**Hand-over note: visit to a welding equipment rental firm**

The customer hires out welding cells to steel fabricators for weeks at a time. It wants a floor-standing six-axis arc welding robot with wire feeder and torch. Its units are craned on and off lorries, run by people new to them, and bumped into fixtures. Control cabinet and welding power source come separately.

**What it must do**
- Carry 5 kg at the tool flange, centred up to 100 mm ahead of the flange and 100 mm off its axis.
- Reach 1.4 m from the turning axis to the wrist centre.
- Serve fixtures up to 135° to either side, and swing 90° in 1 s with the arm stretched.
- Return to a point within ±0.1 mm.
- Weld with 1.2 mm wire at 350 A, 60% duty. Open-circuit voltage is up to 113 V, and none of that current may reach bearings or electronics.

**What it must fit**
- The customer's pedestals: a 450 mm square plate with four M16 anchors on a 270 mm square. Cable connections may overhang at the rear.
- Tool flange to ISO 9409-1-40-4-M6.
- Three-phase 400 V.

**Hard use**
- At most 155 kg with feeder and torch, lifted by a four-leg sling.
- Arm to IP54, among spatter and grinding dust.
- A bumped torch must stop the robot.
- Most damage is to the outer end of the arm. One fitter should put that right at the hirer's works in half a shift.
- Moving cables should last three years of two-shift work.

**Business**
- 1,000 robots a year.
- Works cost of about €12,000 for the arm with feeder and torch.
- We have a general machine works with sheet metal, turning, milling, plastics, welding and assembly. Foundries, forges, moulders, gear cutters, electronics makers and catalogue suppliers are within reach.

# The design

## What the load asks of each axis

The shoulder's worst case is the arm stretched level. I estimate 20 kg for the link arm, 26 kg for the elbow group with feeder, 7 kg for the wrist fork and 1.4 kg for the swivel. With 5 kg of payload, the moment is 9.81 × (20×0.3 + 26×0.6 + 7×1.07 + 1.4×1.25 + 5×1.4) ≈ 371 N m. If the elbow group's centre lies up to 60 mm off its axis, 15 N m comes on top, here and at the elbow.

| Axis | Worst static load, N m | Rated / peak, N m | Set by |
|---|---|---|---|
| A1 waist | none; about 60 kg m² to swing | 450 / 1,000 | motor: 4.7 × 121 × 0.8 |
| A2 shoulder | 371 to 386 | 450 / 1,000 | same drive |
| A3 elbow | 80 to 95 | 165 / 400 | motor: 2 × 105 × 0.8 |
| A4 roll | 11 (5 kg at 208 mm, and the swivel) | 22 / 43 | reducer |
| A5 bend | 11 | 16 / 34 | reducer |
| A6 turn | 4.9 (5 kg at 100 mm) | 7 / 23 | reducer |

The waist reducer's main bearings also carry the tilt. Arm and payload alone make 371 + 59×9.81×0.18 ≈ 475 N m at rest, and the column adds to it. The total, with braking, must still be set against the maker's tilting limit.

## Layout: what was weighed

| Choice | Taken | Rejected, and why |
|---|---|---|
| Torch cable | outside an in-line wrist | Through a hollow wrist: better guarded, but a hirer must thread each new cable through the wrist |
| Wrist motors | behind the elbow | Two in the fork: 2.8 kg moved 0.68 m forward adds 19 N m at the elbow, and their cables must cross A4's ±350° |
| A5 and A6 reducers | after the bevel gears | Before them, so that the bevel turns A5 directly: 0.05 mm of tooth play on a 12 mm pitch radius becomes 2.4 mm at the wire, 0.58 m from A5. Divided by 81.6 it is 0.03 mm |
| Shoulder balance | none | Spring cylinder: not needed at 386 of 450 N m, and one more thing to wear |
| Waist motor | upright on the column | Under the reducer: a 210 mm motor doesn't fit in the 136 mm below it, so the whole robot would rise |

The lengths are 180 mm from waist to shoulder axis, 600 mm to the elbow, and 620 mm to the wrist centre with 20 mm of offset. That gives 180 + 600 + 620 = 1,400 mm.

The cost aim makes A1 and A2 share one type of motor and one type of cycloidal reducer, so we buy 2,000 of each a year. The three wrist motors are alike too.

## Castings that hold oil and carry the arm

The mass limit and the shoulder torque call for aluminium above the base. At its slimmest the link arm is a box of about 115 × 78 mm with 9 mm walls. Even if the full 1,000 N m reached that section, a plain box would see about 11 MPa. Rounded corners and the core's hole add to that, but even three times as much, 33 MPa, stays well under the roughly 60 MPa that sand-cast A356-T6 bears in fatigue.

The column contains two closed oil rooms, and the link arm is hollow. A pressure die can't release those shapes, and milling them from solid wastes most of the block. Cored sand casting suits 1,000 a year and the cost aim. It asks for 1 to 1.5° of draft from a parting plane, mostly 2.5 to 3.5 mm of stock on machined faces, and openings for the cores.

The base is ductile iron. Its weight loads no motor, and the mass limit leaves room for it.

| Pieces | Material | Process |
|---|---|---|
| Base | ductile iron | sand cast, milled, painted |
| Column, link arm, arm housing, wrist castings, belt housing, connector box | A356-T6 | sand cast, milled, painted |
| Roll and bend tubes, cross shafts | C45 | turned, the tubes' seats ground |
| Turn rod | hardened shaft steel | cut, ground |
| Root housing, bevel cartridges, torch hub | 6061-T6 | turned |
| Tool flange; torch stalk | 42CrMo4; C45 | turned, nickel plated |
| Motor plate, spacer, torch holder | 6061-T6 | milled |
| Insulating block, plates, bushes and feeder sleeves | phenolic laminate | milled or turned |
| Feeder hood | ABS | vacuum-formed, trimmed |
| Tray, shelf, flat covers | sheet steel | laser cut, bent where lipped |

Motors with brakes and resolvers, reducers, bevels, belts, bearings, feeder and torch are bought. An air-cooled torch needs no water circuit that a hirer could let leak or freeze.

## Three shafts through one forearm

A4 is driven by a 25 mm tube, A5 by a 15 mm tube inside it, and A6 by an 8 mm rod inside that. At 721°/s and 50:1 the rod turns at 6,000 rpm. Needle bearings at mid-length shorten the spans. I estimate the first critical speed at 11,000 rpm, still to be tested.

The aluminium arm grows more than the steel shafts. The outer tube therefore slides in its rear bearing with 1.5 mm of end room, and a bellows coupling takes up the rod's share. The wrist axes are coupled, so the controller adds correcting turns.

## A wrist that leaves in one piece

The wrist comes off closed and greased, with its A4 reducer and all three shafts. Sixteen M6 screws hold it to the arm. A long key in a groove under the fork reaches them one at a time as A4 turns, and they stay captive. First the fitter takes off the torch cable, with which A4 turns only 300° of the 337.5° needed, takes out the A4 gauge, whose pin would block the way, and loosens the shafts' clamps behind the elbow.

Each axis has a gauge cartridge whose pin finds a notch, so zero can be found again after the exchange.

## Keeping 350 A out of the robot

A 40 mm high laminate block parts the torch from the flange. The live feed head stands on a 6 mm plate, and a second one parts it from its gear head. Bushes with 1.35 mm walls surround the screws, and a plastic sleeve drives the feed roll. Left open, the head would let a newcomer touch up to 113 V or get a finger between the rolls. A 3 mm ABS hood therefore closes against the gear head's plate, which covers the head's whole back, and laminate sleeves cover the wire guides outside it. The widest gap, beside the outlet, takes a 9.5 mm rod but no 12 mm finger. Three M5 screws hold the hood: a latch would open to any hand, while these need a key each time wire is threaded. All this adds about 0.5 kg, or 3 N m at the shoulder, under 1% of its load. Against dust and water the gaps at outlet, inlet and stand still need seals. The shock sensor's contact sits in the stop chain and cuts drives and brake supply, so the brakes close.

## Cables and hoses

In the base, the motor and resolver cables roll in three 22 mm sleeves. They fold at 77 mm radius, 7.7 times the thickest cable. This keeps ±155° of waist travel inside a 328 mm drum, away from boots and forks. An outside loop would be exposed to both.

Above the column, a conduit with the cables of A3 to A6 runs up the outer side of the link arm. The welding lead, gas hose and feeder lead run separately, so they can be changed alone.

## Order of assembly

1. Bolt the reducers into the column and tie the harness to column and base, then lower the column on and screw the carrier from below.
2. Fit the waist and shoulder motors, then the link arm.
3. Build the elbow group on a bench, bolt it on and fit its motor.
4. Build and grease the wrist on a bench, push it in and tighten its sixteen screws.
5. Fit belts and wrist motors, then connector box, cable plugs and oil.
6. Add tray, feeder, hood and torch last.

## Check against the brief

| Target | Verdict |
|---|---|
| 5 kg at the stated offset | met on static torque at all six axes, tightest at A2 with 386 of 450 N m; tilt on the waist bearings is still to be worked out |
| 1.4 m reach | met, 1,400 mm |
| 135° each way | met, 155° |
| 90° in 1 s | met by calculation: 90/154 + 2.69/(1,000/60) ≈ 0.75 s |
| ±0.1 mm | to be tested |
| 350 A at 60%, 1.2 mm wire | wire size met; the torch is rated 350 A, but its 60% duty is to be tested |
| Current kept out | to be tested for insulation |
| Pedestal | met: four 18 mm holes on the 270 mm square; base reaches 197 mm back of 225; connector box overhangs |
| Tool flange, 400 V | met: M6 threads on a 40 mm circle, 25 mm recess; 400 V motors |
| 155 kg | met, 137.5 kg estimated |
| Four-leg sling | four M12 threads in the column's ribs; balance and room for the legs are to be tested |
| IP54 | missed at the feed head, whose hood isn't sealed; the rest of the arm is to be tested |
| Bumped torch stops robot | to be tested |
| Half-shift repair | to be tested |
| Three-year cables | to be tested |
| €12,000 | not costed; shared drives and sand castings serve it |

Weak spots that stay open:
- The outside torch cable limits A4, A6 and their sum to ±150°, and A5 to 55° on the cable strap's side. The customer must still say whether its seams allow that.
- The shoulder conduit's free loop tightens to an estimated 2.2 to 2.6 of its diameters. Before release this must be checked against the least radii of tube and cables, and the loop lengthened if it is too tight. It needs a life test too.
- Only A1 to A3 have end buffers, and these suit an unzeroed axis jogged at 250 mm/s. After a harder blow the robot needs an overhaul; we have yet to ask the customer if that suits its hire trade.
- Reducer seats over 100 mm are milled on our machines, so each one must be gauged.

The gravest: at full speed the waist alone brings ½ × 60 × 2.69² ≈ 217 J, and an arm that broke through its stop could hit someone. Before release, the stops of A1 to A3 must be worked out and tested to hold at full speed with 5 kg, even if the buffers are crushed. The model doesn't have these changes yet: its feeder hood still lacks the seals, and its stops aren't yet worked out for such a blow.

design.py (build123d, millimetres) builds the pieces and their assembly, and ends with product, the parts list, where each made piece names the folder of its shop programs. Its other words: bodies: what moves as one, the first standing still; joins: how the copies of a body hold; joints: a tree, each at 0 in the pose drawn; stops: copies that meet at the end of a range; couples: gears, screws, belts and cables; springs: their two ends; cables: drawn only; order: each copy with the way it comes from, and how far; show: about six seconds of the product at work; stands: false if it is held, hung or bolted down; mounted: what a wall, door or bench holds; yearly: how many are made in a year; spec: the ratings, loads, sizes and flows of such a product; drives: what moves each axis; tools: tool points with their payload; tolerances: datums, sizes and fits that matter, by piece. Part 1 of 6:

FILE: design.py
"""Six-axis arc welding robot, 5 kg payload, 1.4 m reach, with wire feeder and swan-neck torch.

Each link has its own frame: x runs toward the next joint, y along the shoulder, elbow or bend axis.
"""
import math
from bisect import bisect
from functools import cache
from itertools import accumulate
from typing import NamedTuple

from build123d import *


# ---------------------------------------------------------------- axes
SHOULDER_X, SHOULDER_Z = 180, 400
LINK_LENGTH = 600
ELBOW_OFFSET = 20
FOREARM = 620
FLANGE_X = 83
POSE = {"A1": 0, "A2": -107, "A3": 123.5, "A4": 21, "A5": 32, "A6": 0}
TRAVEL = {"A1": (-155, 155), "A2": (-180, 65), "A3": (-15, 158), "A4": (-350, 350), "A5": (-130, 130), "A6": (-350, 350)}
ZEROING = {"A1": 0, "A2": -90, "A3": 90, "A4": 0, "A5": 0, "A6": 0}  # where each gauge pin finds its notch
OVERRUN = 3  # the buffers of A1 to A3 meet their stops, face on, about this far beyond the travel
# The controller brakes each axis before its limit. The buffers take an unzeroed axis that is jogged into them at 250 mm/s; after a harder blow the robot is overhauled.
# TRAVEL is the robot's own. With this torch on, the cell narrows the software limits:
# A4, A6 and their sum to 150 degrees each way for the torch cable, and A5 to 55 degrees toward the side where the cable strap stands,
# which leaves that cable room to bend at three diameters past the fork.

# ---------------------------------------------------------------- shop sizes
STOCK = 2.5  # machining stock on castings
SPOT = 2  # depth of spot faces
DRAFT, END_DRAFT = 1.5, 1.2
END_STOCK = 3.5  # at the parting, on ends that are drafted
LEAD_IN = 0.5
PLAY = 0.02  # comes off every spigot and shaft that slides into its seat; the seats are gauged to H7
SQUARE_PLAY, FLAT_PLAY = 0.05, 0.13  # come off across a shaft's milled square, and across two flats that are bonded in a hub
PRESS, CUP_PRESS = 0.01, 0.025  # come off the seats of ball bearings and of drawn needle cups
PITCH = {3: 0.5, 4: 0.7, 5: 0.8, 6: 1, 8: 1.25, 10: 1.5, 12: 1.75, 14: 1.5, 16: 1, 17: 1, 18: 1, 23: 1, 30: 1.5}
PIN_POSITION = 0.02  # the zone in which each hole lies, where two round dowels locate a piece
RELIEF = 2  # width of the groove behind a thread
CLEAR = {3: 3.4, 4: 4.5, 5: 5.5, 6: 6.6, 8: 9, 10: 11, 16: 18}
HEAD = {3: (5.5, 2.5), 4: (7, 3), 5: (8.5, 4), 6: (10, 5), 8: (13, 6), 10: (16, 8)}  # ISO 4762 head and key
WASHERS = {5: (5.3, 10, 1), 6: (6.4, 12, 1.6), 8: (8.4, 16, 1.6), 10: (10.5, 20, 2)}  # ISO 7089, 300 HV
KEYS = {8: (2, 2, 1.2, 1), 14: (5, 5, 3, 2.3), 24: (8, 7, 4, 3.3)}  # DIN 6885, by shaft: width, height, depth in the shaft and in the hub
NOTCH = 1  # depth of the zeroing notches, a V of 90 degrees
CENTRE = ((0, 0),)


class Cut(NamedTuple):
    """A machined feature. It is cut from `side`, starts at `level` on that axis and stands at the points `at` on the other two."""
    kind: str  # face, pocket, round, spot (a round that is drilled flat), seat (a round that fits), bore (a deep seat, drilled flat and reamed), spigot, drill, tap, ream or notch
    side: str
    level: float
    at: tuple
    size: object  # a diameter; width, height and corner radius; or a notch's length and direction
    depth: float = 0
    over: float = 0  # metal that stands above the level
    core: float = 0  # diameter that is open already
    island: float = 0  # diameter that is left standing


class Motor(NamedTuple):
    square: float
    flange: float
    body: float
    length: float
    cap: float
    pilot: float
    circle: float
    screw: int
    shaft: float
    shaft_length: float
    sockets: tuple  # threads of the power and the signal socket: neither takes the other's plug


class Reducer(NamedTuple):
    """Heights run from the output face toward the input."""
    flange: float
    body: float
    output: float
    case_from: float
    flange_from: float
    seat: float
    length: float
    circle: float
    screws: int
    screw: int
    out_circle: float
    out_screws: int
    out_screw: int
    out_depth: float
    shaft: float


def spigot(diameter):
    return diameter - PLAY


def bearing_seat(name):
    _, outside, width = BEARINGS[name]
    return outside - PRESS, width


def circle(diameter, count, start=0, about=(0, 0)):
    """Points evenly spaced on a bolt circle."""
    return tuple(radial(diameter / 2, start + 360 * k / count, about) for k in range(count))


def radial(radius, angle, about=(0, 0)):
    return about[0] + radius * math.cos(math.radians(angle)), about[1] + radius * math.sin(math.radians(angle))


def swung(at, angle, about=(0, 0)):
    """A point that is turned about the origin, and then counted from `about`."""
    return radial(at[1], angle + 90, radial(at[0], angle, about))


def grid(width, height, about=(0, 0)):
    """The corners of a rectangle, or the two ends of a line."""
    return tuple(dict.fromkeys((about[0] + i * width / 2, about[1] + j * height / 2) for i, j in ((-1, -1), (1, -1), (1, 1), (-1, 1))))


# ---------------------------------------------------------------- bought drives
MAIN_MOTOR = Motor(120, 12, 165, 210, 102, 110, 130, 8, 24, 50, (23, 17))
ELBOW_MOTOR = Motor(96, 10, 130, 170, 92, 80, 100, 6, 14, 25, (23, 17))
WRIST_MOTOR = Motor(60, 8, 85, 110, 56, 50, 70, 5, 14, 35, (17, 12))
MAIN_GEAR = Reducer(184, 150, 128, 6, 24, 42, 66, 168, 16, 8, 100, 12, 10, 20, 22)
ELBOW_GEAR = Reducer(133, 108, 90, 6, 22, 36, 58, 121, 12, 6, 68, 8, 8, 16, 13)
ROLL_GEAR = Reducer(82, 64, 54, 3, 10, 17, 40, 74, 12, 3, 42, 8, 4, 8, 25)
BEND_GEAR = Reducer(78, 63, 60, 3, 7, 12, 22, 70, 8, 3, 52, 12, 4, 8, 15)
TURN_GEAR = Reducer(60, 40, 32, 2, 2, 8, 38, 50, 6, 3, 18, 8, 3, 7, 8)
DRAW_BOLTS = {MAIN_MOTOR: (8, 140, 19), ELBOW_MOTOR: (5, 120, 13)}  # thread, length, and depth of the shaft's DIN 332 thread
PINION_TIP, CARRIER_FLOOR, CARRIER_DOWEL = 18, 8, (8, 20)
DIAMOND_LAND, DIAMOND_WAIST = 0.2, 0.75  # a diamond pin's head, in diameters: width of its two lands, and across its relieved sides
MOTOR_SEAL, ELBOW_SEAL, BOLT_SEAL = (25, 40, 7), (16, 30, 7), (5.7, 9, 1)  # bore, outside and width
SEAL_LAND, SEAL_CONE = (70, 84), 15  # on the A3 pinion: a cone leads the lip from the smaller teeth up to its land
BEARINGS = {"688": (8, 16, 5), "698": (8, 19, 6), "6801": (12, 21, 5), "6901": (12, 24, 6), "6903": (17, 30, 7), "6804": (20, 32, 7), "6806": (30, 42, 7)}  # all 2RS
BELT_PITCH, BELT_TOOTH, BELT_LAND, BELT_BACK = 5, 1.2, 0.42, 0.58  # T5 profile, DIN 7721
MOTOR_TEETH, CROSS_TEETH, BEND_TEETH = 24, 20, 32
BEVEL_MODULE, BEVEL_TEETH, BEVEL_FACE, BEVEL_BACK, BEVEL_SCREW = 1, 24, 5, 20, 16.5
SHIM, SHIM_COLLAR = 0.5, 5  # behind the bevels, picked to set their mesh
FLAT = 0.5  # depth of flats on shafts
KEY_LENGTH, BEVEL_KEY = 8, 14.5
CLAMP_WALL, CLAMP_SEAT, SLIT = 8, 4, 1  # of the clamping hubs

# ---------------------------------------------------------------- zeroing gauges
GAUGE_STUD, GAUGE_TOP, GAUGE_FLOOR, GAUGE_BORE = 7, 8, 1.5, 2  # heights from the cartridge's seat
GAUGE_REACH, GAUGE_GAP, GAUGE_TIP = 10, 0.5, 0.6  # from the seat to the notched face; what the pin at rest leaves of that; its point
GAUGE_STROKE = GAUGE_GAP + NOTCH - GAUGE_TIP / 2
GAUGE_SPRING = (0.25, 3.6, 5, 8)  # wire, outside, fitted and free length
GAUGE_CLIP = (1.5, 4, 0.4)  # DIN 6799
GAUGE_COLLAR, GAUGE_HEX, GAUGE_HEX_FROM = 4, 10, 1.5  # a socket turns the cartridge by the hexagon on its collar, also in a pocket
GAUGE_TILT = 37  # the A4 gauge stands this far under the side of the forearm

# ---------------------------------------------------------------- base
FOOT, FOOT_HEIGHT, ANCHORS = 324, 22, 270
BASE_D, BASE_WALL, BASE_TOP, WELL_FLOOR = 328, 8, 190, 12
WAIST_Z = 136  # output face of the A1 reducer
PILOT_DEPTH = 4
DUCT_X, DUCT_WIDTH, DUCT_TOP = -197, 170, 160
STOP_RADIUS, STOP_Z, STOP_BLOCK, WAIST_BUFFER = 182, 175, 30, (28, 30)  # the column's lug squeezes either buffer against the block between them
WAIST_GAUGE_ANGLE = 225
WAIST_GAUGE_AT = radial(159, WAIST_GAUGE_ANGLE)
DRAIN_Y, DRAIN_AT, DRAIN_HOSE_Z = -82, (-170, 48), 38
UNION_STUD, UNION_HEX, BULKHEAD, HOSE_END = 12, 7, 34, 30  # the oil hose and its fittings have the 24 degree cone of ISO 8434-1, size 8L
# The harness rolls round the pedestal in three greased sleeves, each with the cables of two axes: two on the left, one on the right.
# They fold at 77 mm, 7.7 diameters of the thickest cable; with the curve round the pedestal that is three of a sleeve. Ties hold their ends to the floor and under the column.
LOOP_D, LOOP_RADIUS, LOOP_PITCH, LOOP_FOLD, FOLD_ANGLE = 22, 127, 24, 77, 46
TIE_ANGLES, TIE_HEIGHT, TIE_FOOT, TIE_REACH, TIE_STRAP = (135, -135), 7, 2, 10, (4.8, 1.3)
TIES = tuple(radial(LOOP_RADIUS, angle) for angle in TIE_ANGLES)
SERVICE_X, SERVICE_AT, SERVICE_COVER, SERVICE_WINDOW, SERVICE_SCREWS = 168, (0, 80), (116, 116, 8), (84, 96, 10), (102, 84)
BOX_Z, BOX_SIZE, BOX_DEPTH, BOX_FLOOR = 88, (200, 136), 90, 8
BOX_WINDOW, BOX_WINDOW_AT = (40, 72, 10), (-34, 0)
ENTRY, ENTRY_SCREWS, ENTRY_PITCH = 10, (36, 84), 34
BASE_EARTH_AT, EARTH_WASHER = (30, -50), 0.7
BOX_SCREWS, LID_SCREWS = (140, 100), (184, 120)
BOARD_SIZE, BOARD_HOLES, BOARD_AT, BOARD_THICKNESS, STANDOFF = (86, 96), (78, 76), (45, 0), 1.6, 12
POWER_SOCKET_AT, DATA_SOCKET_AT, EARTH_AT = (-14, 8), (68, -34), (24, -44)
LID, POWER_HOLES, POWER_INSERT, DATA_HOLES = 3, (130, 32), (111, 34), (22, 22)

# ---------------------------------------------------------------- rotating column
DRUM_D, DRUM_NECK, DRUM_RIM, DRUM_LENGTH = 212, 144, 121, 196  # heights from the reducer's output face
SHOULDER_Y = -96  # output face of the A2 reducer
SHOULDER = (SHOULDER_X, SHOULDER_Z)
DISC_D, DISC_Z, DISC_TOP = 356, 193, 218
SKIRT_D, TIE_SEAT_Z = 200, 196  # of the drum where it hangs in the base, and of the ties beside it
CONDUIT_D, HOSE_D = 36, 28  # the clamps of the arm's conduit, and the hose of the A1 and A2 cables
GUIDE_X, GUIDE_PITCH, GUIDE_SLOT = -125, 44, (35, 84, 16)
GUIDE_AT, GUIDE_SIZE, GUIDE_PLATE, GUIDE_SCREWS = (-136, 0), (48, 100, 6), 8, grid(0, 80, (-152, 0))
WAIST_LUG = [(-15, 19.5), (15, 31.5)]  # distance from the stop radius and half width: its faces meet the buffers squarely
REAR_STOP_AT, REAR_STOP_Z = (62, -81), 324
COLUMN_CLAMP_AT, COLUMN_CLAMP_Z, COLUMN_CLAMP_TURN = (94, -146), 220, -28  # it keeps the conduit behind the link arm's sweep
OIL_PORTS = tuple(radial(84, angle) for angle in (66, -58, 160))  # A2 fill, drain and level
OIL_PORT_LEVEL, PLUG_SEAL = 152, 1.5
# rows: height, x from, x to, y from, y to, fullness
BRIDGE = [(204, 10, 160, -84, 72, (3, 2.2)), (250, 25, 164, -68, 48, (3, 2.1)), (300, 48, 180, -63, 20, (3.5, 2.6)), (345, 74, 196, -61, 16, 4), (384, 86, 190, -58, 14, 4)]
BRIDGE_ROOM = [(213, 56, 144, -64, 52, (3, 2)), (250, 56, 148, -55, 35, (3, 2)), (300, 70, 164, -50, 8, (3.5, 2.4)), (345, 88, 176, -49, 4, 4)]

# ---------------------------------------------------------------- link arm
LINK_PARTING, LINK_WALL, HUB_FLOOR, HUB_WEB = -128, 9, -125, -115
ELBOW_Y = -107  # output face of the A3 reducer
# rows: x, z from, z to, y from, y to, fullness inside and outside
LINK_ROWS = [(-106, -106, 106, -164, -104, (4, 2.6)), (8, -106, 105, -166, -104, (4, 2.7)), (65, -99, 86, -179, -106, (5, 3.6)),
             (130, -89, 60, -188, -109, (6, 4.5)), (200, -81, 50, -191, -110, (7, 4.5)), (290, -70, 50, -191, -110, (7, 4.5)),
             (410, -60, 55, -188, -110, (7, 4.5)), (510, -66, 65, -182, -110, (6, 4.5)), (592, -76, 76, -174, -110, (4.5, 4)),
             (676, -76, 76, -172, -110, (4.5, 4))]
LINK_ROOM = [(80, -96, 72, -180, -106, (8, 2.8)), *[(*row[:5], (8, 3.2)) for row in LINK_ROWS[3:7]], (546, -66, 65, -179, -110, (8, 3.2))]  # before its wall
LINK_HOLES, LINK_HOLE_D = ((209, 0), (419, 6)), 48
HUB_COVERS = {"shoulder": (0, 156, -148), "elbow": (LINK_LENGTH, 122, -161)}  # x, diameter, level
COVER = 2
SHOULDER_LUG, ELBOW_LUG = (122, -81, 38, 40), (LINK_LENGTH - 94, -88, 0, 24)  # middles of the buffer lugs, and their widths
SHOULDER_BUFFER, ELBOW_BUFFER = (22, 12), WAIST_BUFFER
SHOULDER_NOTCH_AT, SHOULDER_NOTCH_Y = (115, 25), -33  # on the nose of the shoulder lug
LINK_BOSS_AT, LINK_DIMPLES = (94, -70), grid(9, 22, (156, 0))
HUB_NOTCHES, HUB_NOTCH = circle(DRUM_D - 8, 36, 8), (6, 4)  # cast round the rim of the shoulder hub: diameter and depth
LINK_FRONT_HOLES, LINK_FRONT_Z = grid(34, 0, (173, -144)), -81
LINK_CLAMPS, LINK_CLAMP_Y = ((165, -38), (350, -18)), -195
LINK_EARTH_AT, LINK_EARTH_Y = (245, 4), -189
CLAMP_SCREWS, CLAMP_HEIGHT, CLAMP_FOOT = 60, 30, 5
LEAD_D, LEAD_ASIDE = 16, 47  # the welding lead runs in rings of its own behind the conduit

# ---------------------------------------------------------------- arm
ARM_REAR, ARM_FRONT, ARM_D = -92, 302, 116
ROLL_AXIS = (0, ELBOW_OFFSET)
ARM_ROWS = [(ARM_REAR - 4, -38, 70, -50, 50, 4), (-50, -52, 74, -52, 54, 4), (0, -56, 78, -52, 56, 4), (60, -48, 78, -53, 57, 3.5),
            (120, -39, 78, -55, 58, 2.7), (200, -38, 78, -57, 58, 2.2), (255, -38, 78, -58, 58, 2), (ARM_FRONT + 4, -38, 78, -58, 58, 2)]
ARM_ROOM = [(-74, -32, 62, -34, 32, 4), (0, -46, 68, -34, 32, 4), (70, -38, 69, -36, 33, 3.5), (130, -31, 71, -46, 39, 2.7), (238, -30, 70, -50, 47, 2)]
ARM_FLAT = ((55, 41), (275, 59))  # the scooped side runs out between these points
ELBOW_DRUM_D, ELBOW_MOTOR_Y = 150, 44
ELBOW_STOP, ELBOW_STOP_TURNS = (72, 22, 5), (TRAVEL["A3"][0] - OVERRUN, TRAVEL["A3"][1] + OVERRUN)
ELBOW_NOTCH_TURN = 128
ELBOW_NOTCH_AT = radial(91, ELBOW_NOTCH_TURN)  # on the end of the rear stop
TRAY_Z, TRAY_SCREWS = 97, grid(108, 36, (4, -12))
PLATE_Z, PLATE_SCREWS = 82, grid(0, 36, (112, -12))
ROLL_X = 296  # output face of the A4 reducer
ROOT_D, ROOT_SPIGOT, ROOT_FLANGE, ROOT_LENGTH, ROOT_CIRCLE = 105, 76, 8, 29, 94
ROOT_NOSE = 9
ROOT_X = ROLL_X - ROLL_GEAR.seat  # front face of the wrist root housing
ROOT_SEAT_X = ROOT_X - ROOT_NOSE - ROOT_FLANGE
ROLL_GAUGE_X = 293
ARM_DIMPLE_X, ARM_DIMPLES = 288, tuple(radial(ARM_D / 2, angle, ROLL_AXIS) for angle in (-2, 6, 14))

# ---------------------------------------------------------------- wrist drive behind the elbow
MOTOR_CENTRES, MOTOR_SPREAD = 75, 27
ROLL_MOTOR_AT, BEND_MOTOR_AT = radial(MOTOR_CENTRES, -90 - MOTOR_SPREAD), radial(MOTOR_CENTRES, -90 + MOTOR_SPREAD)
WRIST_MOTORS = (ROLL_MOTOR_AT, BEND_MOTOR_AT, (0, 0))
CASE_SIZE, CASE_AT, CASE_DEPTH, CASE_FLOOR = (144, 152), (0, -30), 53, 8
CASE_POSTS, POST_SCREWS = (126, 134), (129, 137)  # the plate's screws stand outward in their posts, clear of the motors' threads
CASE_SCREWS, CASE_LID_SCREWS = grid(52, 52), grid(*POST_SCREWS, CASE_AT)
PLATE_DOWELS = grid(0, CASE_SIZE[1] - 7, CASE_AT)
CASE_WINDOW, CASE_WINDOW_AT = (76, 32, 8), (-24, 28)
MOTOR_PLATE, SPACER = 10, 50
SPACER_PLUG = 8  # two plugs, set flush with threadlocker, shut the holes through which a key reaches the coupling's screws
PLATE_PLUG = 6  # a third, in the motor plate's edge, shuts the hole that leads to the screw of the bend tube's pulley
WRIST_MOTOR_X = ARM_REAR - CASE_DEPTH - MOTOR_PLATE
PULLEY_HUB, PULLEY_RIM = 10, 1
ROLL_BELT_X, BEND_BELT_X, MOTOR_BELT_WIDTH = -121, -138.5, 10
COUPLING_X, COUPLING_D, COUPLING_LENGTH = -157, 32, 32
# Needle bearings halve the spans of bend tube and turn rod: their first critical speed is 11000 rpm, and they run at 6000 at most
ROLL_TUBE_D, ROLL_TUBE_BORE, BEND_TUBE_D, BEND_TAIL_D, BEND_TUBE_BORE = 25, 15, 15, 13, 9
ROLL_WAIST_D, ROLL_WAIST_X = 22, 40
ROLL_HUB_D, ROLL_HUB, TUBE_WAY = 24, 12, 18
ROLL_FLOAT = 1.5
TUBE_JOINT_X, TUBE_SPIGOT = 104, 18
ROD_BEARING_X = TUBE_JOINT_X + TUBE_SPIGOT + 0.5
MID_BEARING_X, MID_BEARING_OD, MID_BEARING_L = 132, 21, 12  # HK1512, between roll tube and bend tube
NEEDLE_BEARING_BORE = 8  # shaft diameter, inside the needles
NEEDLE_BEARING_OD = 12  # outside diameter, once pressed in
NEEDLE_BEARING_L = 8  # width
NEEDLE_BEARING_NEEDLE = 1.5  # needle diameter
NEEDLE_BEARING_N = 15  # needles
NEEDLE_BEARING_WALL = 0.5  # cup wall

# ---------------------------------------------------------------- wrist
FORK_ROOT, FORK_SEAM, FORK_SIDE, FORK_GAP, CROTCH = -317, -297, 36, -25, -78
FORK_ROWS = [(FORK_ROOT - 4, -58, 58, -58, 58, (2, 2)), (FORK_SEAM, -58, 58, -59, 58, (2, 2.1)), (-255, -56, 56, -64, 58, (2.4, 3)),
             (-190, -52, 52, -64, 57, (3.2, 4)), (-100, -47, 47, -64, 55, (5.5, 5)), (-10, -43, 43, -64, 54, (7, 6)), (43, -43, 43, -64, 54, (7, 6))]
FORK_ROOMS = ((-271, -228), (-211, -166), (-158, -92))  # the first two hold the bevels and their grease
FORK_ROOM_HEIGHT, FORK_WINDOW, GREASE_PORTS, GREASE_PORT_Z = 72, 60, ((-249, 19), (-176, 19)), -48
SCOOP_Y, SCOOP = -31, [(-8, 45), (-26, 37), (-42, 20, 3), (-66, 40, 3), (-66, 60), (-8, 60)]
FORK_SCREWS = tuple(radial(46, a) for a in (22, 158, 202, 338))
CHEEK_SCREWS = (*grid(0, 74, (-88, 0)), *grid(0, 76, (-115, 0)), *grid(0, 78, (-190, 0)), *grid(0, 72, (-280, 0)))
COVER_SCREWS = (*grid(0, 72, (-14, 0)), *grid(0, 80, (-150, 0)), *grid(0, 80, (-276, 0)))
CHEEK_SEAT, RING_FLOOR, RING, COVER_SEAT, COVER_WALL, GASKET = 43, 48, (64, 40), -45, 4, 0.5
BEND_CROSS_X, TURN_CROSS_X = -249, -189
CROSS_SHAFTS = ((BEND_CROSS_X, 0), (TURN_CROSS_X, 0))
CARTRIDGE_D, CARTRIDGE_FLANGE, CARTRIDGE_CIRCLE, CARTRIDGE_SEAT = 28, 52, 44, -29
TURN_BELT_Y, BEND_BELT_Y, WRIST_BELT_WIDTH = -40.5, -50.5, 6
# An idler on an eccentric presses on the back of each wrist belt; it is set to 30 N a strand
IDLERS, IDLER_THROW, IDLER_COLLAR = ((-110, -22), (-78, -17.5)), 3, 1
SHAFT_TIP, CARTRIDGE_END, SLEEVE_END, SQUARE = 9.5, 35.5, 44, 6  # from the bevels' apex
ROD_SEAL = (8, 12, 3)  # in the toe of the bend tube's bevel, it shuts the ring between tube and rod
ROD_SEAL_FLOOR = SHAFT_TIP + ROD_SEAL[2]
CARTRIDGE_RING, CARTRIDGE_GROOVE = (25, 1.5), (25.6, 24.5, 26.5)
WRIST_FLANGE_D, WRIST_FLANGE, WRIST_SKIRT = 104, 12, 5
FORK_DOWEL, FORK_DOWEL_AT = (6, 16), (0, 42)  # clocks the fork to the flange that has the A4 notch
# A long hexagon key lies in a groove under the fork and reaches each wrist root screw in turn as A4 is turned
ROOT_KEY_Z, ROOT_KEY_WAY, ROOT_KEY_PLUG = -ROOT_CIRCLE / 2, 11, 10
BEND_Y = 38  # output face of the A5 reducer
TURN_X = 71  # output face of the A6 reducer
BARREL_D, BARREL_FROM, BARREL_TO, NOSE_D, TRUNNION_END = 86, -24, 35, 59, -36
BEND_GAUGE_AT, PROBE_PORT_Y = (-37, 0), -66
TURN_GAUGE_X, GAUGE_BLOCK_X, GAUGE_BLOCK = 76, 65, (34, 16, 7)  # the lug on the swivel's nose is a piece of its own
GAUGE_BLOCK_SCREWS = grid(0, 8, (56, 0))
TOOL_D, TOOL_RECESS, TOOL_DEPTH, TOOL_CIRCLE, TOOL_PIN = 50, 25, 6, 40, 6  # ISO 9409-1-40-4-M6, with three more threads between its four
TOOL_PIN_AT, *TOOL_SCREWS = circle(TOOL_CIRCLE, 8, 90)

# ---------------------------------------------------------------- welding equipment
STALK, STALK_FLANGE, STALK_WEB = 55, 9, 4
HUB_D, HUB_LENGTH, HUB_FLAT = 54, 52, 22
TORCH_Z, HOLDER_Z, HOLDER_X, HOLDER, SENSOR_SHANK = 89, 62, 168, (60, 54), 34
BLOCK_SCREWS, HOLDER_SCREWS, CAP_SCREWS = grid(18, 0), grid(46, 0), grid(42, 43)
HUB_DOWELS, HOLDER_DOWELS = ((-14, -6), (14, 6)), ((-16, 10), (16, -10))  # with the pin in the cradle they fix the tool point
CAP_HEIGHT, CLAMP_GAP = 23, 0.5
HOLDER_GROOVES, HUB_RECESS = grid(0, 8, (0, -13)), (49, 3)
STRAP_SCREWS, STRAP = grid(0, 11, (-24, 0)), (24, 4)
SENSOR_LENGTH = 88
NECK_D, NECK_STRAIGHT, NECK_RADIUS, NECK_ANGLE, NECK_END, NOZZLE, STICK_OUT = 20, 98, 120, 21, 64, 88, 12
NECK_RING = 7
TRAY, TRAY_X, TRAY_Y, TRAY_LIP = 3, (-88, 86), (-100, 106), 34
SHELF_X, SHELF_Y, SHELF_SCREWS = (-200, -66), (0, 103), grid(0, 60, (-77, 50))
PLATE, PLATE_OUTLINE = 4, [(74, -66, 8), (204, -114, 8), (262, -101, 8), (266, -60, 8), (130, 24, 8), (92, 24, 8)]
PLATE_CLAMP, PLATE_CLAMP_TURN, PLATE_HOLES = (228, -86), 35, ((88, -60), *((x, -64) for x in (135, 182, 208, 231)))
FEEDER_AT, FEEDER_SCREWS, FEEDER_HEIGHT, FEEDER_TILT = (22, -12), (88, 76), 128, 12
VALVE_AT, VALVE_SCREWS = (22, 70), (0, 42)
JUNCTION_AT, JUNCTION, JUNCTION_SCREWS = (-158, 56), (80, 84, 56), (60, 60)


# ================================================================ features
def on(side, level=0, at=(0, 0), turn=0):
    """The place at `level` on an axis, with z pointing out of that side; `at` lies on the other two axes."""
    k = "XYZ".index(side[1])
    origin, normal = list(at), [0, 0, 0]
    origin.insert(k, level)
    normal[k] = int(side[0] + "1")
    return Plane(origin, x_dir=(0, 1, 0) if k == 0 else (1, 0, 0), z_dir=normal).location * Rot(0, 0, turn)


def mouths(cut, lift=0):
    """The places of a feature's holes, `lift` above their mouths."""
    return [on(cut.side, cut.level, at) * Pos(0, 0, lift) for at in cut.at]


def holes(frame, cut, lift=0):
    return [frame * place for place in mouths(cut, lift)]


def outline(corners):
    """A polygon; a third number rounds that corner."""
    with BuildSketch() as sketch:
        area = sum(a[0] * b[1] - a[1] * b[0] for a, b in zip(corners, [*corners[1:], corners[0]]))
        Polygon(*[c[:2] for c in (corners if area > 0 else corners[::-1])], align=None)
        for x, y, radius in (c for c in corners if len(c) > 2):
            fillet(sketch.vertices().sort_by_distance((x, y, 0))[0], radius)
    return sketch.sketch


def oblong(width, height, radius=0):
    with BuildSketch() as sketch:
        if 2 * radius >= min(width, height):
            SlotOverall(max(width, height), min(width, height), rotation=90 * (height > width))
        elif radius:
            RectangleRounded(width, height, radius)
        else:
            Rectangle(width, height)
    return sketch.sketch


def revolved(profile, place=Location(), mode=Mode.ADD):
    """Revolves corners given as diameter, height and perhaps a radius."""
    section = place * Plane.XZ.location * outline([(c[0] / 2, *c[1:]) for c in profile])
    return revolve(section.faces(), Axis.Z.located(place), mode=mode)


def disc(diameter, start, end, place=Location(), bore=0, mode=Mode.ADD):
    return revolved([(bore, start), (diameter, start), (diameter, end), (bore, end)], place, mode)


def pad(place, size, height, draft=0, mode=Mode.ADD):
    """Extrudes a rectangle of width, height and corner radius."""
    return extrude(place * oblong(*size), height, taper=draft, mode=mode)


def rib(at, size, left, right, turn=0):
    """A pad that is drafted both ways from a parting at y = 0."""
    return pad(on("+Y", 0, at, -turn), size, left, DRAFT) + pad(on("-Y", 0, at, turn), size, right, DRAFT)


def stepped(start, steps, edge=LEAD_IN, bore=False):
    """The line of a shaft or bore from its steps (diameter, end), with each outer corner chamfered but those of its lowest shoulders."""
    way, line = -1 if bore else 1, []
    for k, (d, end) in enumerate(steps):
        rises = (way * (d - steps[j][0]) if 0 <= j < len(steps) else math.inf for j in (k - 1, k + 1))
        before, after = (min(edge, rise / 4) if rise >= 1.5 else 0 for rise in rises)
        line += [(d - 2 * way * before, start), (d, start + before)] if before > 0 else [(d, start)]
        line += [(d, end - after), (d - 2 * way * after, end)] if after > 0 else [(d, end)]
        start = end
    return line


def turned(outside, inside=None, place=Location()):
    revolved([*outside, *(inside[::-1] if inside else [(0, outside[-1][1]), (0, outside[0][1])])], place)


def drilled_depth(cut):
    """How deep the drill's full diameter goes."""
    return cut.depth + (2.5 * PITCH[cut.size] if cut.kind == "tap" else {"ream": 1, "bore": SHIM}.get(cut.kind, 0))


def drill_size(cut):
    if cut.kind == "tap":
        return round(cut.size - PITCH[cut.size] + 0.01, 1)
    return round(cut.size) - (0.2 if cut.size <= 13 else 0.5) if cut.kind in ("ream", "bore") else cut.size


def cutter(cut):
    """What one hole, seat, pocket or facing cut takes away, below z = 0."""
    d, top, floor = cut.size, cut.over, -cut.depth
    with BuildPart() as room:
        if cut.kind in ("face", "pocket"):
            pad(Pos(0, 0, floor), d, top - floor)
        elif cut.kind == "notch":
            along = Rot(0, 0, d[1])
            extrude(along * Plane.YZ.location * outline([(-cut.depth, 0), (0, floor), (cut.depth, 0)]), d[0] / 2, both=True)
            for end in grid(d[0], 0):
                revolved([(0, floor), (2 * cut.depth, 0), (0, 0)], along * Pos(end) * Rot(0, 0, 90))
        elif cut.kind in ("round", "spot"):
            disc(d, floor, top, bore=cut.island)
        elif cut.kind == "bore":  # a shim fills the end that the reamer leaves
            revolved([(0, -drilled_depth(cut)), (drill_size(cut), -drilled_depth(cut)), (drill_size(cut), floor), (d, floor), (d, top), (0, top)])
        elif cut.kind == "seat":
            revolved([(0, floor), (d, floor), (d, -LEAD_IN), (d + 2 * LEAD_IN, 0), (0, 0)])
        elif cut.kind == "spigot":
            revolved([(cut.island, floor), (d, floor), (d, 0), (cut.island - 2 * LEAD_IN, 0), (cut.island, -LEAD_IN)])
        else:
            core, end = drill_size(cut), -drilled_depth(cut)
            pilot = [(core, end), (core, floor)] if core < d else []
            revolved([(0, end - core / 2 * math.tan(math.radians(20))), *pilot, (d, floor), (d, top), (0, top)])
    return room.part


def machine(cuts, tilt=(0, 0, 0)):
    """Makes the cuts on a piece that is turned by `tilt` for them."""
    for cut in cuts.values():
        tool = cutter(cut)
        with Locations(*holes(Rot(*tilt).inverse(), cut)):
            add(tool, mode=Mode.SUBTRACT)


def section(x, z0, z1, y0, y1, left, right, parting):
    """An outline across x, widest at the parting and drafted from there. Fullness 2 is an ellipse, 6 nearly square."""
    z, half, edges = (z0 + z1) / 2, (z1 - z0) / 2, []
    for high, power in ((y1 - parting, left), (y0 - parting, right)):
        lean = min(math.tan(math.radians(DRAFT)) * abs(high), 0.6 * half)
        turns = [k * math.pi / 400 for k in range(401)]
        rise = [abs(math.sin(t)) ** (2 / power) if 0 < k < 400 else 0 for k, t in enumerate(turns)]
        fine = [Vector(x, parting + high * r, z + (half - lean * r) * math.copysign(abs(math.cos(t)) ** (2 / power), math.cos(t))) for t, r in zip(turns, rise)]
        run = [0, *accumulate((b - a).length for a, b in zip(fine, fine[1:]))]
        spots = [(bisect(run, s := run[-1] * k / 16) - 1, s) for k in range(1, 16)]
        points = [fine[0], *(fine[i] + (fine[i + 1] - fine[i]) * ((s - run[i]) / (run[i + 1] - run[i])) for i, s in spots), fine[-1]]
        ways = [Vector(0, way * high, -lean).normalized() * (run[-1] / 16) for way in (1, -1)]
        edges.append(Edge.make_spline(points, ways, parameters=list(range(17)), scale=False))
    return Wire(edges)


def closing(row, depth, barrel, parting, domed=False):
    """Rows that close an end over `depth`: as a barrel about y, its -y side perhaps domed, or flat with a round edge."""
    x, z0, z1, y0, y1, *fullness = row
    z, rows = (z0 + z1) / 2, []
    for f in (0.12, 0.2, 0.3, 0.4, 0.5, 0.6, 0.7, 0.8, 0.87, 0.93, 0.97, 0.99, 1):
        fz, fy, edge = (f, 1 - (1 - f) ** 4 * 1.1, 0) if barrel else (1, 1, abs(depth) * (1 - f))
        rows.append((x + depth * (1 - math.sqrt(1 - f * f)), z + (z0 - z) * fz + edge, z + (z1 - z) * fz - edge,
                     parting + (y0 - parting) * (f ** 0.65 if domed else fy) + edge, parting + (y1 - parting) * fy - edge, *fullness))
    return rows


def evened(rows):
    """Rows at even steps, on curves that pass through the given ones without overshooting."""
    steps = [math.hypot(b[0] - a[0], max(abs(v - u) for u, v in zip(a[1:5], b[1:5]))) for a, b in zip(rows, rows[1:])]
    rates = [[(v - u) / h for u, v in zip(a, b)] for a, b, h in zip(rows, rows[1:], steps)]
    slopes = [rates[0], *([2 * p * q / (p + q) if p * q > 0 else 0 for p, q in zip(a, b)] for a, b in zip(rates, rates[1:])), rates[-1]]
    out, count = [], min(max(round(sum(steps) / 12), 14), 44)
    for i in range(count):
        s, k = i * sum(steps) / (count - 1), 0
        while k < len(steps) - 1 and s > steps[k]:
            s, k = s - steps[k], k + 1
        t, h = s / steps[k], steps[k]
        out.append([(1 + 2 * t) * (1 - t) ** 2 * a + t * (1 - t) ** 2 * h * p + t * t * (3 - 2 * t) * b + t * t * (t - 1) * h * q
                    for a, b, p, q in zip(rows[k], rows[k + 1], slopes[k], slopes[k + 1])])
    return out


def lofted(rows, parting=0, wall=0, start=0, end=0, barrel=True, domed=False):
    """A smooth solid along x through rows, `wall` inside them; start and end close it over those depths."""
    rows = [(x, z0 + wall, z1 - wall, y0 + wall, y1 - wall, *(n if isinstance(n, tuple) else (n, n))) for x, z0, z1, y0, y1, n in rows]
    first = closing((rows[0][0] + wall, *rows[0][1:]), start, barrel, parting, domed) if start else rows[:1]
    last = closing((rows[-1][0] - wall, *rows[-1][1:]), -end, barrel, parting)[::-1] if end else rows[-1:]
    return Solid.make_loft([section(*row, parting) for row in evened([*first, *rows[1:-1], *last])])


def draft_ends(axis, start, end):
    """Trims a body on x or z to two ends that lean in both ways from a parting at y = 0."""
    reach = 200
    lean = reach * math.tan(math.radians(END_DRAFT))
    corners = [(start, 0), (start + lean, -reach), (end - lean, -reach), (end, 0), (end - lean, reach), (start + lean, reach)]
    extrude((Plane.XY if axis == "X" else Plane.ZY) * outline(corners), reach, both=True, mode=Mode.INTERSECT)


def scallops(side, level, screws, diameter, over):
    """Screw seats that open toward the edge of a cover."""
    return Cut("pocket", side, level, tuple((x, z + math.copysign(7, z)) for x, z in screws), (diameter, diameter + 14, diameter / 2), over=over)


def reducer_seat(name, gear, side, face, at):
    """The cuts that take a cycloidal reducer whose output face lies at `face`."""
    mouth, seat = face + gear.case_from, face + gear.seat
    return {
        f"{name} flange room": Cut("round", side, mouth, (at,), gear.flange + 2, seat - mouth, core=gear.body - 2 * STOCK),
        f"{name} reducer seat": Cut("seat", side, seat, (at,), gear.body, gear.length - gear.seat + 5, core=gear.body - 2 * STOCK),
        f"{name} reducer threads": Cut("tap", side, seat, circle(gear.circle, gear.screws, 180 / gear.screws, at), gear.screw, gear.screw + 12),
    }


def motor_seat(name, motor, side, face, at, core):
    return {
        f"{name} motor pilot": Cut("seat", side, face, (at,), motor.pilot, 5, core=core),
        f"{name} motor threads": Cut("tap", side, face, circle(motor.circle, 4, 45, at), motor.screw, 2 * motor.screw + 4),
    }


def gauge_seat(side, notched, at, size, over):
    """The cuts that take a gauge cartridge whose pin feels a face at the level `notched`."""
    level = notched + int(side[0] + "1") * GAUGE_REACH
    return {"gauge seat": Cut("round", side, level, (at,), size, over=over), "gauge thread": Cut("tap", side, level, (at,), 6, GAUGE_REACH + 1)}


def notch(side, level, at, length, direction=0):
    return Cut("notch", side, level, (at,), (length, direction), NOTCH)


def stop_offset(lug, buffer, stop):
    """From the middle of a lug to that of the drafted rib which its buffer touches."""
    _, y, _, width = lug
    return width / 2 + buffer[1] + stop[1] / 2 + y * math.tan(math.radians(DRAFT))


def carrier_dowels(gear, about=(0, 0)):
    """The pilot centres a carrier, and one diamond pin clocks it."""
    return circle(gear.out_circle, 1, 180 / gear.out_screws, about)


# ================================================================ base
BASE_CUTS = {
    "mounting face": Cut("face", "-Z", 0, CENTRE, (2 * -DUCT_X + 10, BASE_D + 12), over=STOCK),
    "anchor holes": Cut("drill", "-Z", 0, grid(ANCHORS, ANCHORS), CLEAR[16], FOOT_HEIGHT + 1),
    "locating pin holes": Cut("ream", "-Z", 0, grid(0, 208, (ANCHORS / 2 + 14, 0)), 12, FOOT_HEIGHT + 1),
    "tie threads": Cut("tap", "-Z", 0, TIES, 5, WELL_FLOOR + 2),
    "carrier screw seats": Cut("round", "-Z", WAIST_Z - 74, CENTRE, 120, over=STOCK, core=60),
    "rim": Cut("face", "+Z", BASE_TOP, CENTRE, (2 * -DUCT_X, BASE_D), over=STOCK),
    "band that the sleeves slide on": Cut("round", "+Z", BASE_TOP, CENTRE, BASE_D - 2 * BASE_WALL, LOOP_D + 4, core=BASE_D - 2 * BASE_WALL - 2 * STOCK),
    "pedestal": Cut("round", "+Z", WAIST_Z + PILOT_DEPTH, CENTRE, 156, over=STOCK, core=60),
    "carrier seat": Cut("seat", "+Z", WAIST_Z + PILOT_DEPTH, CENTRE, MAIN_GEAR.output, PILOT_DEPTH, core=60),
    "carrier holes": Cut("drill", "+Z", WAIST_Z, circle(MAIN_GEAR.out_circle, MAIN_GEAR.out_screws), CLEAR[10], 75),
    "carrier dowels": Cut("ream", "+Z", WAIST_Z, carrier_dowels(MAIN_GEAR), CARRIER_DOWEL[0], CARRIER_DOWEL[1] / 2),
    "zeroing notch": notch("+Z", BASE_TOP, WAIST_GAUGE_AT, 14, WAIST_GAUGE_ANGLE),
    "buffer seats": Cut("pocket", "+Z", DUCT_TOP - SPOT, grid(0, STOP_BLOCK + 32, (-STOP_RADIUS - 2, 0)), (40, 32, 4), over=BASE_TOP - DUCT_TOP + SPOT),
    "buffer thread": Cut("tap", "-Y", -STOP_BLOCK / 2, ((-STOP_RADIUS, STOP_Z),), 8, STOP_BLOCK + 3),
    "drain face": Cut("round", "-Y", DRAIN_Y, (DRAIN_AT,), 26, over=4),
    "drain thread": Cut("tap", "-Y", DRAIN_Y, (DRAIN_AT,), 14, 24),
    "anchor seats": Cut("spot", "+Z", FOOT_HEIGHT - SPOT, grid(ANCHORS, ANCHORS), 34, over=SPOT + 1),
    "service face": Cut("face", "+X", SERVICE_X, ((0, DUCT_TOP / 2),), (SERVICE_COVER[0] + 20, DUCT_TOP + 10), over=6),
    "service window": Cut("pocket", "+X", SERVICE_X, (SERVICE_AT,), SERVICE_WINDOW, 21),
    "service threads": Cut("tap", "+X", SERVICE_X, grid(*SERVICE_SCREWS, SERVICE_AT), 5, 11),
    "box face": Cut("face", "-X", DUCT_X, ((0, DUCT_TOP / 2),), (DUCT_WIDTH + 4, DUCT_TOP + 10), over=6),
    "cable window": Cut("pocket", "-X", DUCT_X, ((-BOX_WINDOW_AT[0], BOX_Z),), BOX_WINDOW, 11),
    "box threads": Cut("tap", "-X", DUCT_X, grid(*BOX_SCREWS, (0, BOX_Z)), 6, 16),
    "earth thread": Cut("tap", "-X", DUCT_X, ((-BASE_EARTH_AT[0], BOX_Z + BASE_EARTH_AT[1]),), 6, 16),
}


@cache
def base_skin():
    with BuildPart() as base:
        pad(Pos(0, 0, -STOCK), (FOOT, FOOT, 27), FOOT_HEIGHT + STOCK, DRAFT)
        fillet(base.edges().group_by(Axis.Z)[-1], 3)
        revolved([(0, -STOCK), (BASE_D + 9, -STOCK), (BASE_D + 7.5, FOOT_HEIGHT + 1), (BASE_D + 3, FOOT_HEIGHT + 6, 8), (BASE_D - 4, BASE_TOP + STOCK), (0, BASE_TOP + STOCK)])
        pad(Pos(SERVICE_X - 15, 0, -STOCK), (40, SERVICE_COVER[0] + 10, 4), SERVICE_AT[1] + SERVICE_COVER[1] / 2 + 6, 1)
        pad(Pos(DUCT_X + 35, 0, -STOCK), (80, DUCT_WIDTH, 10), DUCT_TOP + STOCK, 1)
        pad(Pos(4.5 - STOP_RADIUS, 0, DUCT_TOP - 2), (38, STOP_BLOCK + 7, 3), BASE_TOP + STOCK - DUCT_TOP + 2, DRAFT)
    return base.part


@cache
def base_rooms():
    """The well in which the harness loop rolls, with its duct to the connector box, and the hollow pedestal."""
    inner, top = BASE_D - 2 * BASE_WALL, WAIST_Z + PILOT_DEPTH + STOCK
    with BuildPart() as well:
        revolved([(0, top), (142, top), (142, 70, 20), (154, 55, 20), (158, WELL_FLOOR, 8), (inner + 3, WELL_FLOOR, 8), (inner - 4, BASE_TOP + 10), (0, BASE_TOP + 10)])
        pad(on("+X", DUCT_X + 10, (0, BOX_Z - 6)), (124, 104, 12), 65)
        disc(24, 50, 100, on("-X", 0, (0, DRAIN_HOSE_Z)))
        revolved([(0, -10), (136, -10), (132, WAIST_Z - 74 - STOCK, 5), (76, WAIST_Z - 74 - STOCK), (76, top + 1), (0, top + 1)])
    return well.part


def make_base():
    with BuildPart() as base:
        add(base_skin())
        add(base_rooms(), mode=Mode.SUBTRACT)
        machine(BASE_CUTS)
    return base.part


def tub_skin(size, at, depth):
    """A box that is widest at its rim."""
    with BuildPart() as tub:
        pad(on("-Z", depth + STOCK, at), (*size, 10), depth + 2 * STOCK, 1)
    return tub.part

def tub_room(size, at, depth, floor, posts):
    """Its inside, which leaves a screw post in each corner."""
    (w, h), wall = size, 7
    u, v = posts[0] / 2 - wall, posts[1] / 2 - wall
    quarter = [(w / 2 - wall, v, 4), (u, v, 4), (u, h / 2 - wall, 4)]
    with BuildPart() as room:
        corners = [(i * a, j * b, r) for i, j in ((1, 1), (-1, 1), (-1, -1), (1, -1)) for a, b, r in quarter[::i * j]]
        extrude(on("-Z", depth + STOCK, at) * outline(corners), depth + STOCK - floor, taper=DRAFT)
        fillet(room.edges().group_by(Axis.Z)[0], 2)
    return room.part


BOX_CUTS = {
    "base face": Cut("face", "-Z", 0, CENTRE, BOX_SIZE, over=STOCK),
    "cable window": Cut("pocket", "-Z", 0, (BOX_WINDOW_AT,), BOX_WINDOW, BOX_FLOOR + 1),
    "screw holes": Cut("drill", "-Z", 0, (*grid(*BOX_SCREWS), BASE_EARTH_AT), CLEAR[6], BOX_FLOOR + 1),
    "entry threads": Cut("tap", "-Z", 0, grid(*ENTRY_SCREWS, BOX_WINDOW_AT), 4, BOX_FLOOR + 2),
    "standoff threads": Cut("tap", "-Z", 0, grid(*BOARD_HOLES, BOARD_AT), 3, BOX_FLOOR + 1),
    "lid face": Cut("face", "+Z", BOX_DEPTH, CENTRE, BOX_SIZE, over=STOCK),
    "screw seats": Cut("round", "+Z", BOX_FLOOR - SPOT, (*grid(*BOX_SCREWS), BASE_EARTH_AT), 14, over=SPOT + 1),
    "lid threads": Cut("tap", "+Z", BOX_DEPTH, grid(*LID_SCREWS), 5, 12),
}


def box_skin():
    return tub_skin(BOX_SIZE, (0, 0), BOX_DEPTH)


def box_room():
    return tub_room(BOX_SIZE, (0, 0), BOX_DEPTH, BOX_FLOOR, LID_SCREWS)


def make_connector_box():
    with BuildPart() as box:
        add(box_skin())
        add(box_room(), mode=Mode.SUBTRACT)
        machine(BOX_CUTS)
    return box.part


# ================================================================ rotating column
WAIST_MOTOR_Z, SHOULDER_MOTOR_Y = WAIST_Z + DRUM_LENGTH, SHOULDER_Y + DRUM_LENGTH
SHOULDER_PORTS = tuple((SHOULDER_X + x, SHOULDER_Z + z) for x, z in OIL_PORTS)
WAIST_PORT = (0, 240)  # vent and level: the oil is pumped in at the base's drain valve until it stands here
LIFTING_LUGS, LUG_END = ((96, 213), (-24, 222)), 180  # two ribs with an M12 for a swivel hoist ring in each end, for a sling of four legs
RIGHT_LUGS = ((COLUMN_CLAMP_AT[0], 209), LIFTING_LUGS[1])  # the front one is lower and wider, and carries a conduit clamp
SHOULDER_GAUGE_AT = (SHOULDER_X - SHOULDER_NOTCH_AT[1], SHOULDER_Z + SHOULDER_NOTCH_AT[0])  # where the notch is with the link arm upright
HANGER_AT = (SHOULDER_X + 36, SHOULDER_Z - 115)
FRONT_STOP, FRONT_STOP_TURN = (42, 28, 5), -TRAVEL["A2"][1] - OVERRUN
FRONT_STOP_AT = swung((SHOULDER_LUG[0] - 7, SHOULDER_LUG[2] - stop_offset(SHOULDER_LUG, SHOULDER_BUFFER, FRONT_STOP)), FRONT_STOP_TURN, SHOULDER)
COLUMN_CUTS = {
    "waist mouth": Cut("face", "-Z", WAIST_Z + MAIN_GEAR.case_from, CENTRE, (DRUM_D + 4, DRUM_D + 4), over=END_STOCK + 1),
    **reducer_seat("waist", MAIN_GEAR, "-Z", WAIST_Z, (0, 0)),
    "cable slot": Cut("pocket", "-Z", DISC_Z, ((GUIDE_X, 0),), GUIDE_SLOT, DISC_TOP - DISC_Z + 8, over=2),
    "cable ramps": Cut("round", "-Z", DISC_Z, tuple(radial(LOOP_RADIUS, angle) for angle in (160, 200)), 48, DISC_TOP - DISC_Z - 7, over=2),
    "tie seats": Cut("round", "-Z", TIE_SEAT_Z, TIES, 48, over=4),
    "tie threads": Cut("tap", "-Z", TIE_SEAT_Z, TIES, 5, 11),
    "shoulder mouth": Cut("round", "-Y", SHOULDER_Y + MAIN_GEAR.case_from, (SHOULDER,), DRUM_D + 6, over=STOCK + 1, core=170),
    **reducer_seat("shoulder", MAIN_GEAR, "-Y", SHOULDER_Y, SHOULDER),
    "shoulder motor face": Cut("round", "+Y", SHOULDER_MOTOR_Y, (SHOULDER,), DRUM_NECK + 2, over=STOCK + 1, core=100),
    **motor_seat("shoulder", MAIN_MOTOR, "+Y", SHOULDER_MOTOR_Y, SHOULDER, 102),
    "shoulder port faces": Cut("round", "+Y", SHOULDER_Y + OIL_PORT_LEVEL, SHOULDER_PORTS, 22, over=44),
    "shoulder ports": Cut("tap", "+Y", SHOULDER_Y + OIL_PORT_LEVEL, SHOULDER_PORTS, 14, 34),
    "hanger seat": Cut("round", "+Y", 5, (HANGER_AT,), 22, over=2),
    "hanger thread": Cut("tap", "+Y", 5, (HANGER_AT,), 6, 14),
    "waist port face": Cut("round", "-X", -103, (WAIST_PORT,), 22, over=5),
    "waist port": Cut("tap", "-X", -103, (WAIST_PORT,), 14, 16),
    "gauge ear": Cut("pocket", "+Y", SHOULDER_NOTCH_Y + GAUGE_REACH, ((SHOULDER_GAUGE_AT[0] - 3, SHOULDER_GAUGE_AT[1] + 5),), (38, 26, 6), over=28),
    "shoulder gauge thread": Cut("tap", "+Y", SHOULDER_NOTCH_Y + GAUGE_REACH, (SHOULDER_GAUGE_AT,), 6, GAUGE_REACH + 1),
    "left lifting faces": Cut("face", "+Y", LUG_END, ((36, 217),), (174, 52), over=STOCK + 2),
    "left lifting threads": Cut("tap", "+Y", LUG_END, LIFTING_LUGS, 12, 24),
    "right lifting faces": Cut("face", "-Y", -LUG_END, ((43, 217),), (188, 52), over=STOCK + 2),
    "right lifting threads": Cut("tap", "-Y", -LUG_END, RIGHT_LUGS, 12, 24),
    "clamp seat": Cut("pocket", "-Y", -LUG_END, ((COLUMN_CLAMP_AT[0], COLUMN_CLAMP_Z + 9),), (102, 18, 9), LUG_END + COLUMN_CLAMP_AT[1] + CLAMP_SCREWS / 2),
    "waist motor face": Cut("round", "+Z", WAIST_MOTOR_Z, CENTRE, DRUM_NECK + 1, over=12, core=100),
    **motor_seat("waist", MAIN_MOTOR, "+Z", WAIST_MOTOR_Z, (0, 0), 102),
    "cable guide face": Cut("pocket", "+Z", DISC_TOP, (GUIDE_AT,), (GUIDE_SIZE[0] + 3, GUIDE_SIZE[1] + 3, 8), over=3),
    "cable guide threads": Cut("tap", "+Z", DISC_TOP, GUIDE_SCREWS, 5, 14),
    "rear stop face": Cut("round", "+Z", REAR_STOP_Z, (REAR_STOP_AT,), 25, over=4),
    "clamp threads": Cut("tap", "+Z", COLUMN_CLAMP_Z, circle(CLAMP_SCREWS, 2, COLUMN_CLAMP_TURN, COLUMN_CLAMP_AT), 5, 13),
    **gauge_seat("+Z", BASE_TOP, WAIST_GAUGE_AT, 20, 20),
}


def drum_outline(mouth, mouth_d, rim, end, skirt=()):
    """The housing of a main reducer: barrel, rim, conical end wall and the motor's neck."""
    return [(0, mouth), (mouth_d, mouth), *skirt, (DRUM_D + 1, -SHOULDER_Y), *rim, (DRUM_NECK + 2, 152, 16), (DRUM_NECK, end), (0, end)]


RAISED_RIM = [(DRUM_D, DRUM_RIM, 4), (DRUM_D - 16, DRUM_RIM + 0.5, 2), (DRUM_D - 22, DRUM_RIM - 3, 2)]
WAIST_ENDS = (MAIN_GEAR.case_from - END_STOCK - 0.5, DRUM_LENGTH + END_STOCK)
SHOULDER_ENDS = (MAIN_GEAR.case_from - STOCK, DRUM_LENGTH + STOCK)
DRUM_ROOM = [(0, -4), (181, -4), (181, MAIN_GEAR.seat - STOCK, 3), (145, MAIN_GEAR.seat - STOCK), (145, 70), (190, 80, 8), (190, 102, 10),
             (122, 146, 10), (104, 172, 10), (104, DRUM_LENGTH + 10), (0, DRUM_LENGTH + 10)]
WAIST_DRUM, SHOULDER_DRUM = on("+Z", WAIST_Z, turn=90), on("+Y", SHOULDER_Y, SHOULDER, 135)


def upright(rows, parting=0):
    """A loft whose rows rise along z."""
    return lofted(rows, parting).mirror(Plane((0, 0, 0), z_dir=(1, 0, -1)))


def waist_lug():
    with BuildPart() as lug:
        rib((STOP_RADIUS, STOP_Z + 14), (28, 54, 3), 34, 34)
        extrude(outline([(STOP_RADIUS + x, way * y) for way in (1, -1) for x, y in WAIST_LUG[::way]]), DISC_TOP, mode=Mode.INTERSECT)
    return lug.part


@cache
def column_skin():
    with BuildPart() as column:
        disc(DISC_D, DISC_Z - 9, DISC_TOP + 9, Rot(0, 0, 90))
        draft_ends("Z", DISC_Z - 1, DISC_TOP + 2)
        fillet(column.edges().filter_by(GeomType.ELLIPSE), 4)
        revolved([(0, DISC_TOP - 4), (DRUM_D + 8, DISC_TOP - 4), (DRUM_D - 4, DISC_TOP + 10), (0, DISC_TOP + 10)], Rot(0, 0, 90))
        skirt = [(d, TIE_SEAT_Z - WAIST_Z + 4) for d in (SKIRT_D, DRUM_D)]
        revolved(drum_outline(WAIST_ENDS[0] - 1, SKIRT_D, [(DRUM_D, DRUM_RIM - 5, 8)], WAIST_ENDS[1] + 1, skirt), WAIST_DRUM)
        draft_ends("Z", WAIST_Z + WAIST_ENDS[0], WAIST_Z + WAIST_ENDS[1])
        revolved(drum_outline(SHOULDER_ENDS[0], DRUM_D - 3, RAISED_RIM, SHOULDER_ENDS[1]), SHOULDER_DRUM)
        add(upright(BRIDGE))
        for port in SHOULDER_PORTS:
            revolved([(0, 110), (30, 110), (26, OIL_PORT_LEVEL + SPOT, 1), (0, OIL_PORT_LEVEL + SPOT)], on("+Y", SHOULDER_Y, port))
        rib(FRONT_STOP_AT, FRONT_STOP, 5 + SPOT, 93, FRONT_STOP_TURN)  # forward stop of the link arm
        rib((REAR_STOP_AT[0], REAR_STOP_Z - 15), (34, 38, 4), 6, 96)  # rear stop
        rib(radial(104, 58, SHOULDER), (22, 24, 4), 14, 30, 58)
        rib(radial(102, 40, SHOULDER), (16, 56, 4), 4, 30, 43)
        rib((SHOULDER_GAUGE_AT[0], SHOULDER_GAUGE_AT[1] - 6), (18, 28, 5), 2, -SHOULDER_NOTCH_Y - 2)
        for lug, right in zip(LIFTING_LUGS, (2, LUG_END + STOCK)):
            rib(lug, (50, 38, 8), LUG_END + STOCK, right)
        rib(RIGHT_LUGS[0], (86, 35, 3), 2, LUG_END + STOCK)
        add(waist_lug())
    return column.part


@cache
def column_rooms():
    """The waist reducer's oil room, which runs on into the bridge, and the shoulder reducer's."""
    with BuildPart() as waist:
        add(upright(BRIDGE_ROOM, -20))
        disc(DRUM_D - 2, 0, DRUM_LENGTH, SHOULDER_DRUM, mode=Mode.SUBTRACT)
        revolved(DRUM_ROOM, WAIST_DRUM)
    with BuildPart() as shoulder:
        revolved(DRUM_ROOM, SHOULDER_DRUM)
    return [waist.part, shoulder.part]


def make_rotating_column():
    with BuildPart() as column:
        add(column_skin())
        add(column_rooms(), mode=Mode.SUBTRACT)
        machine(COLUMN_CUTS)
    return column.part
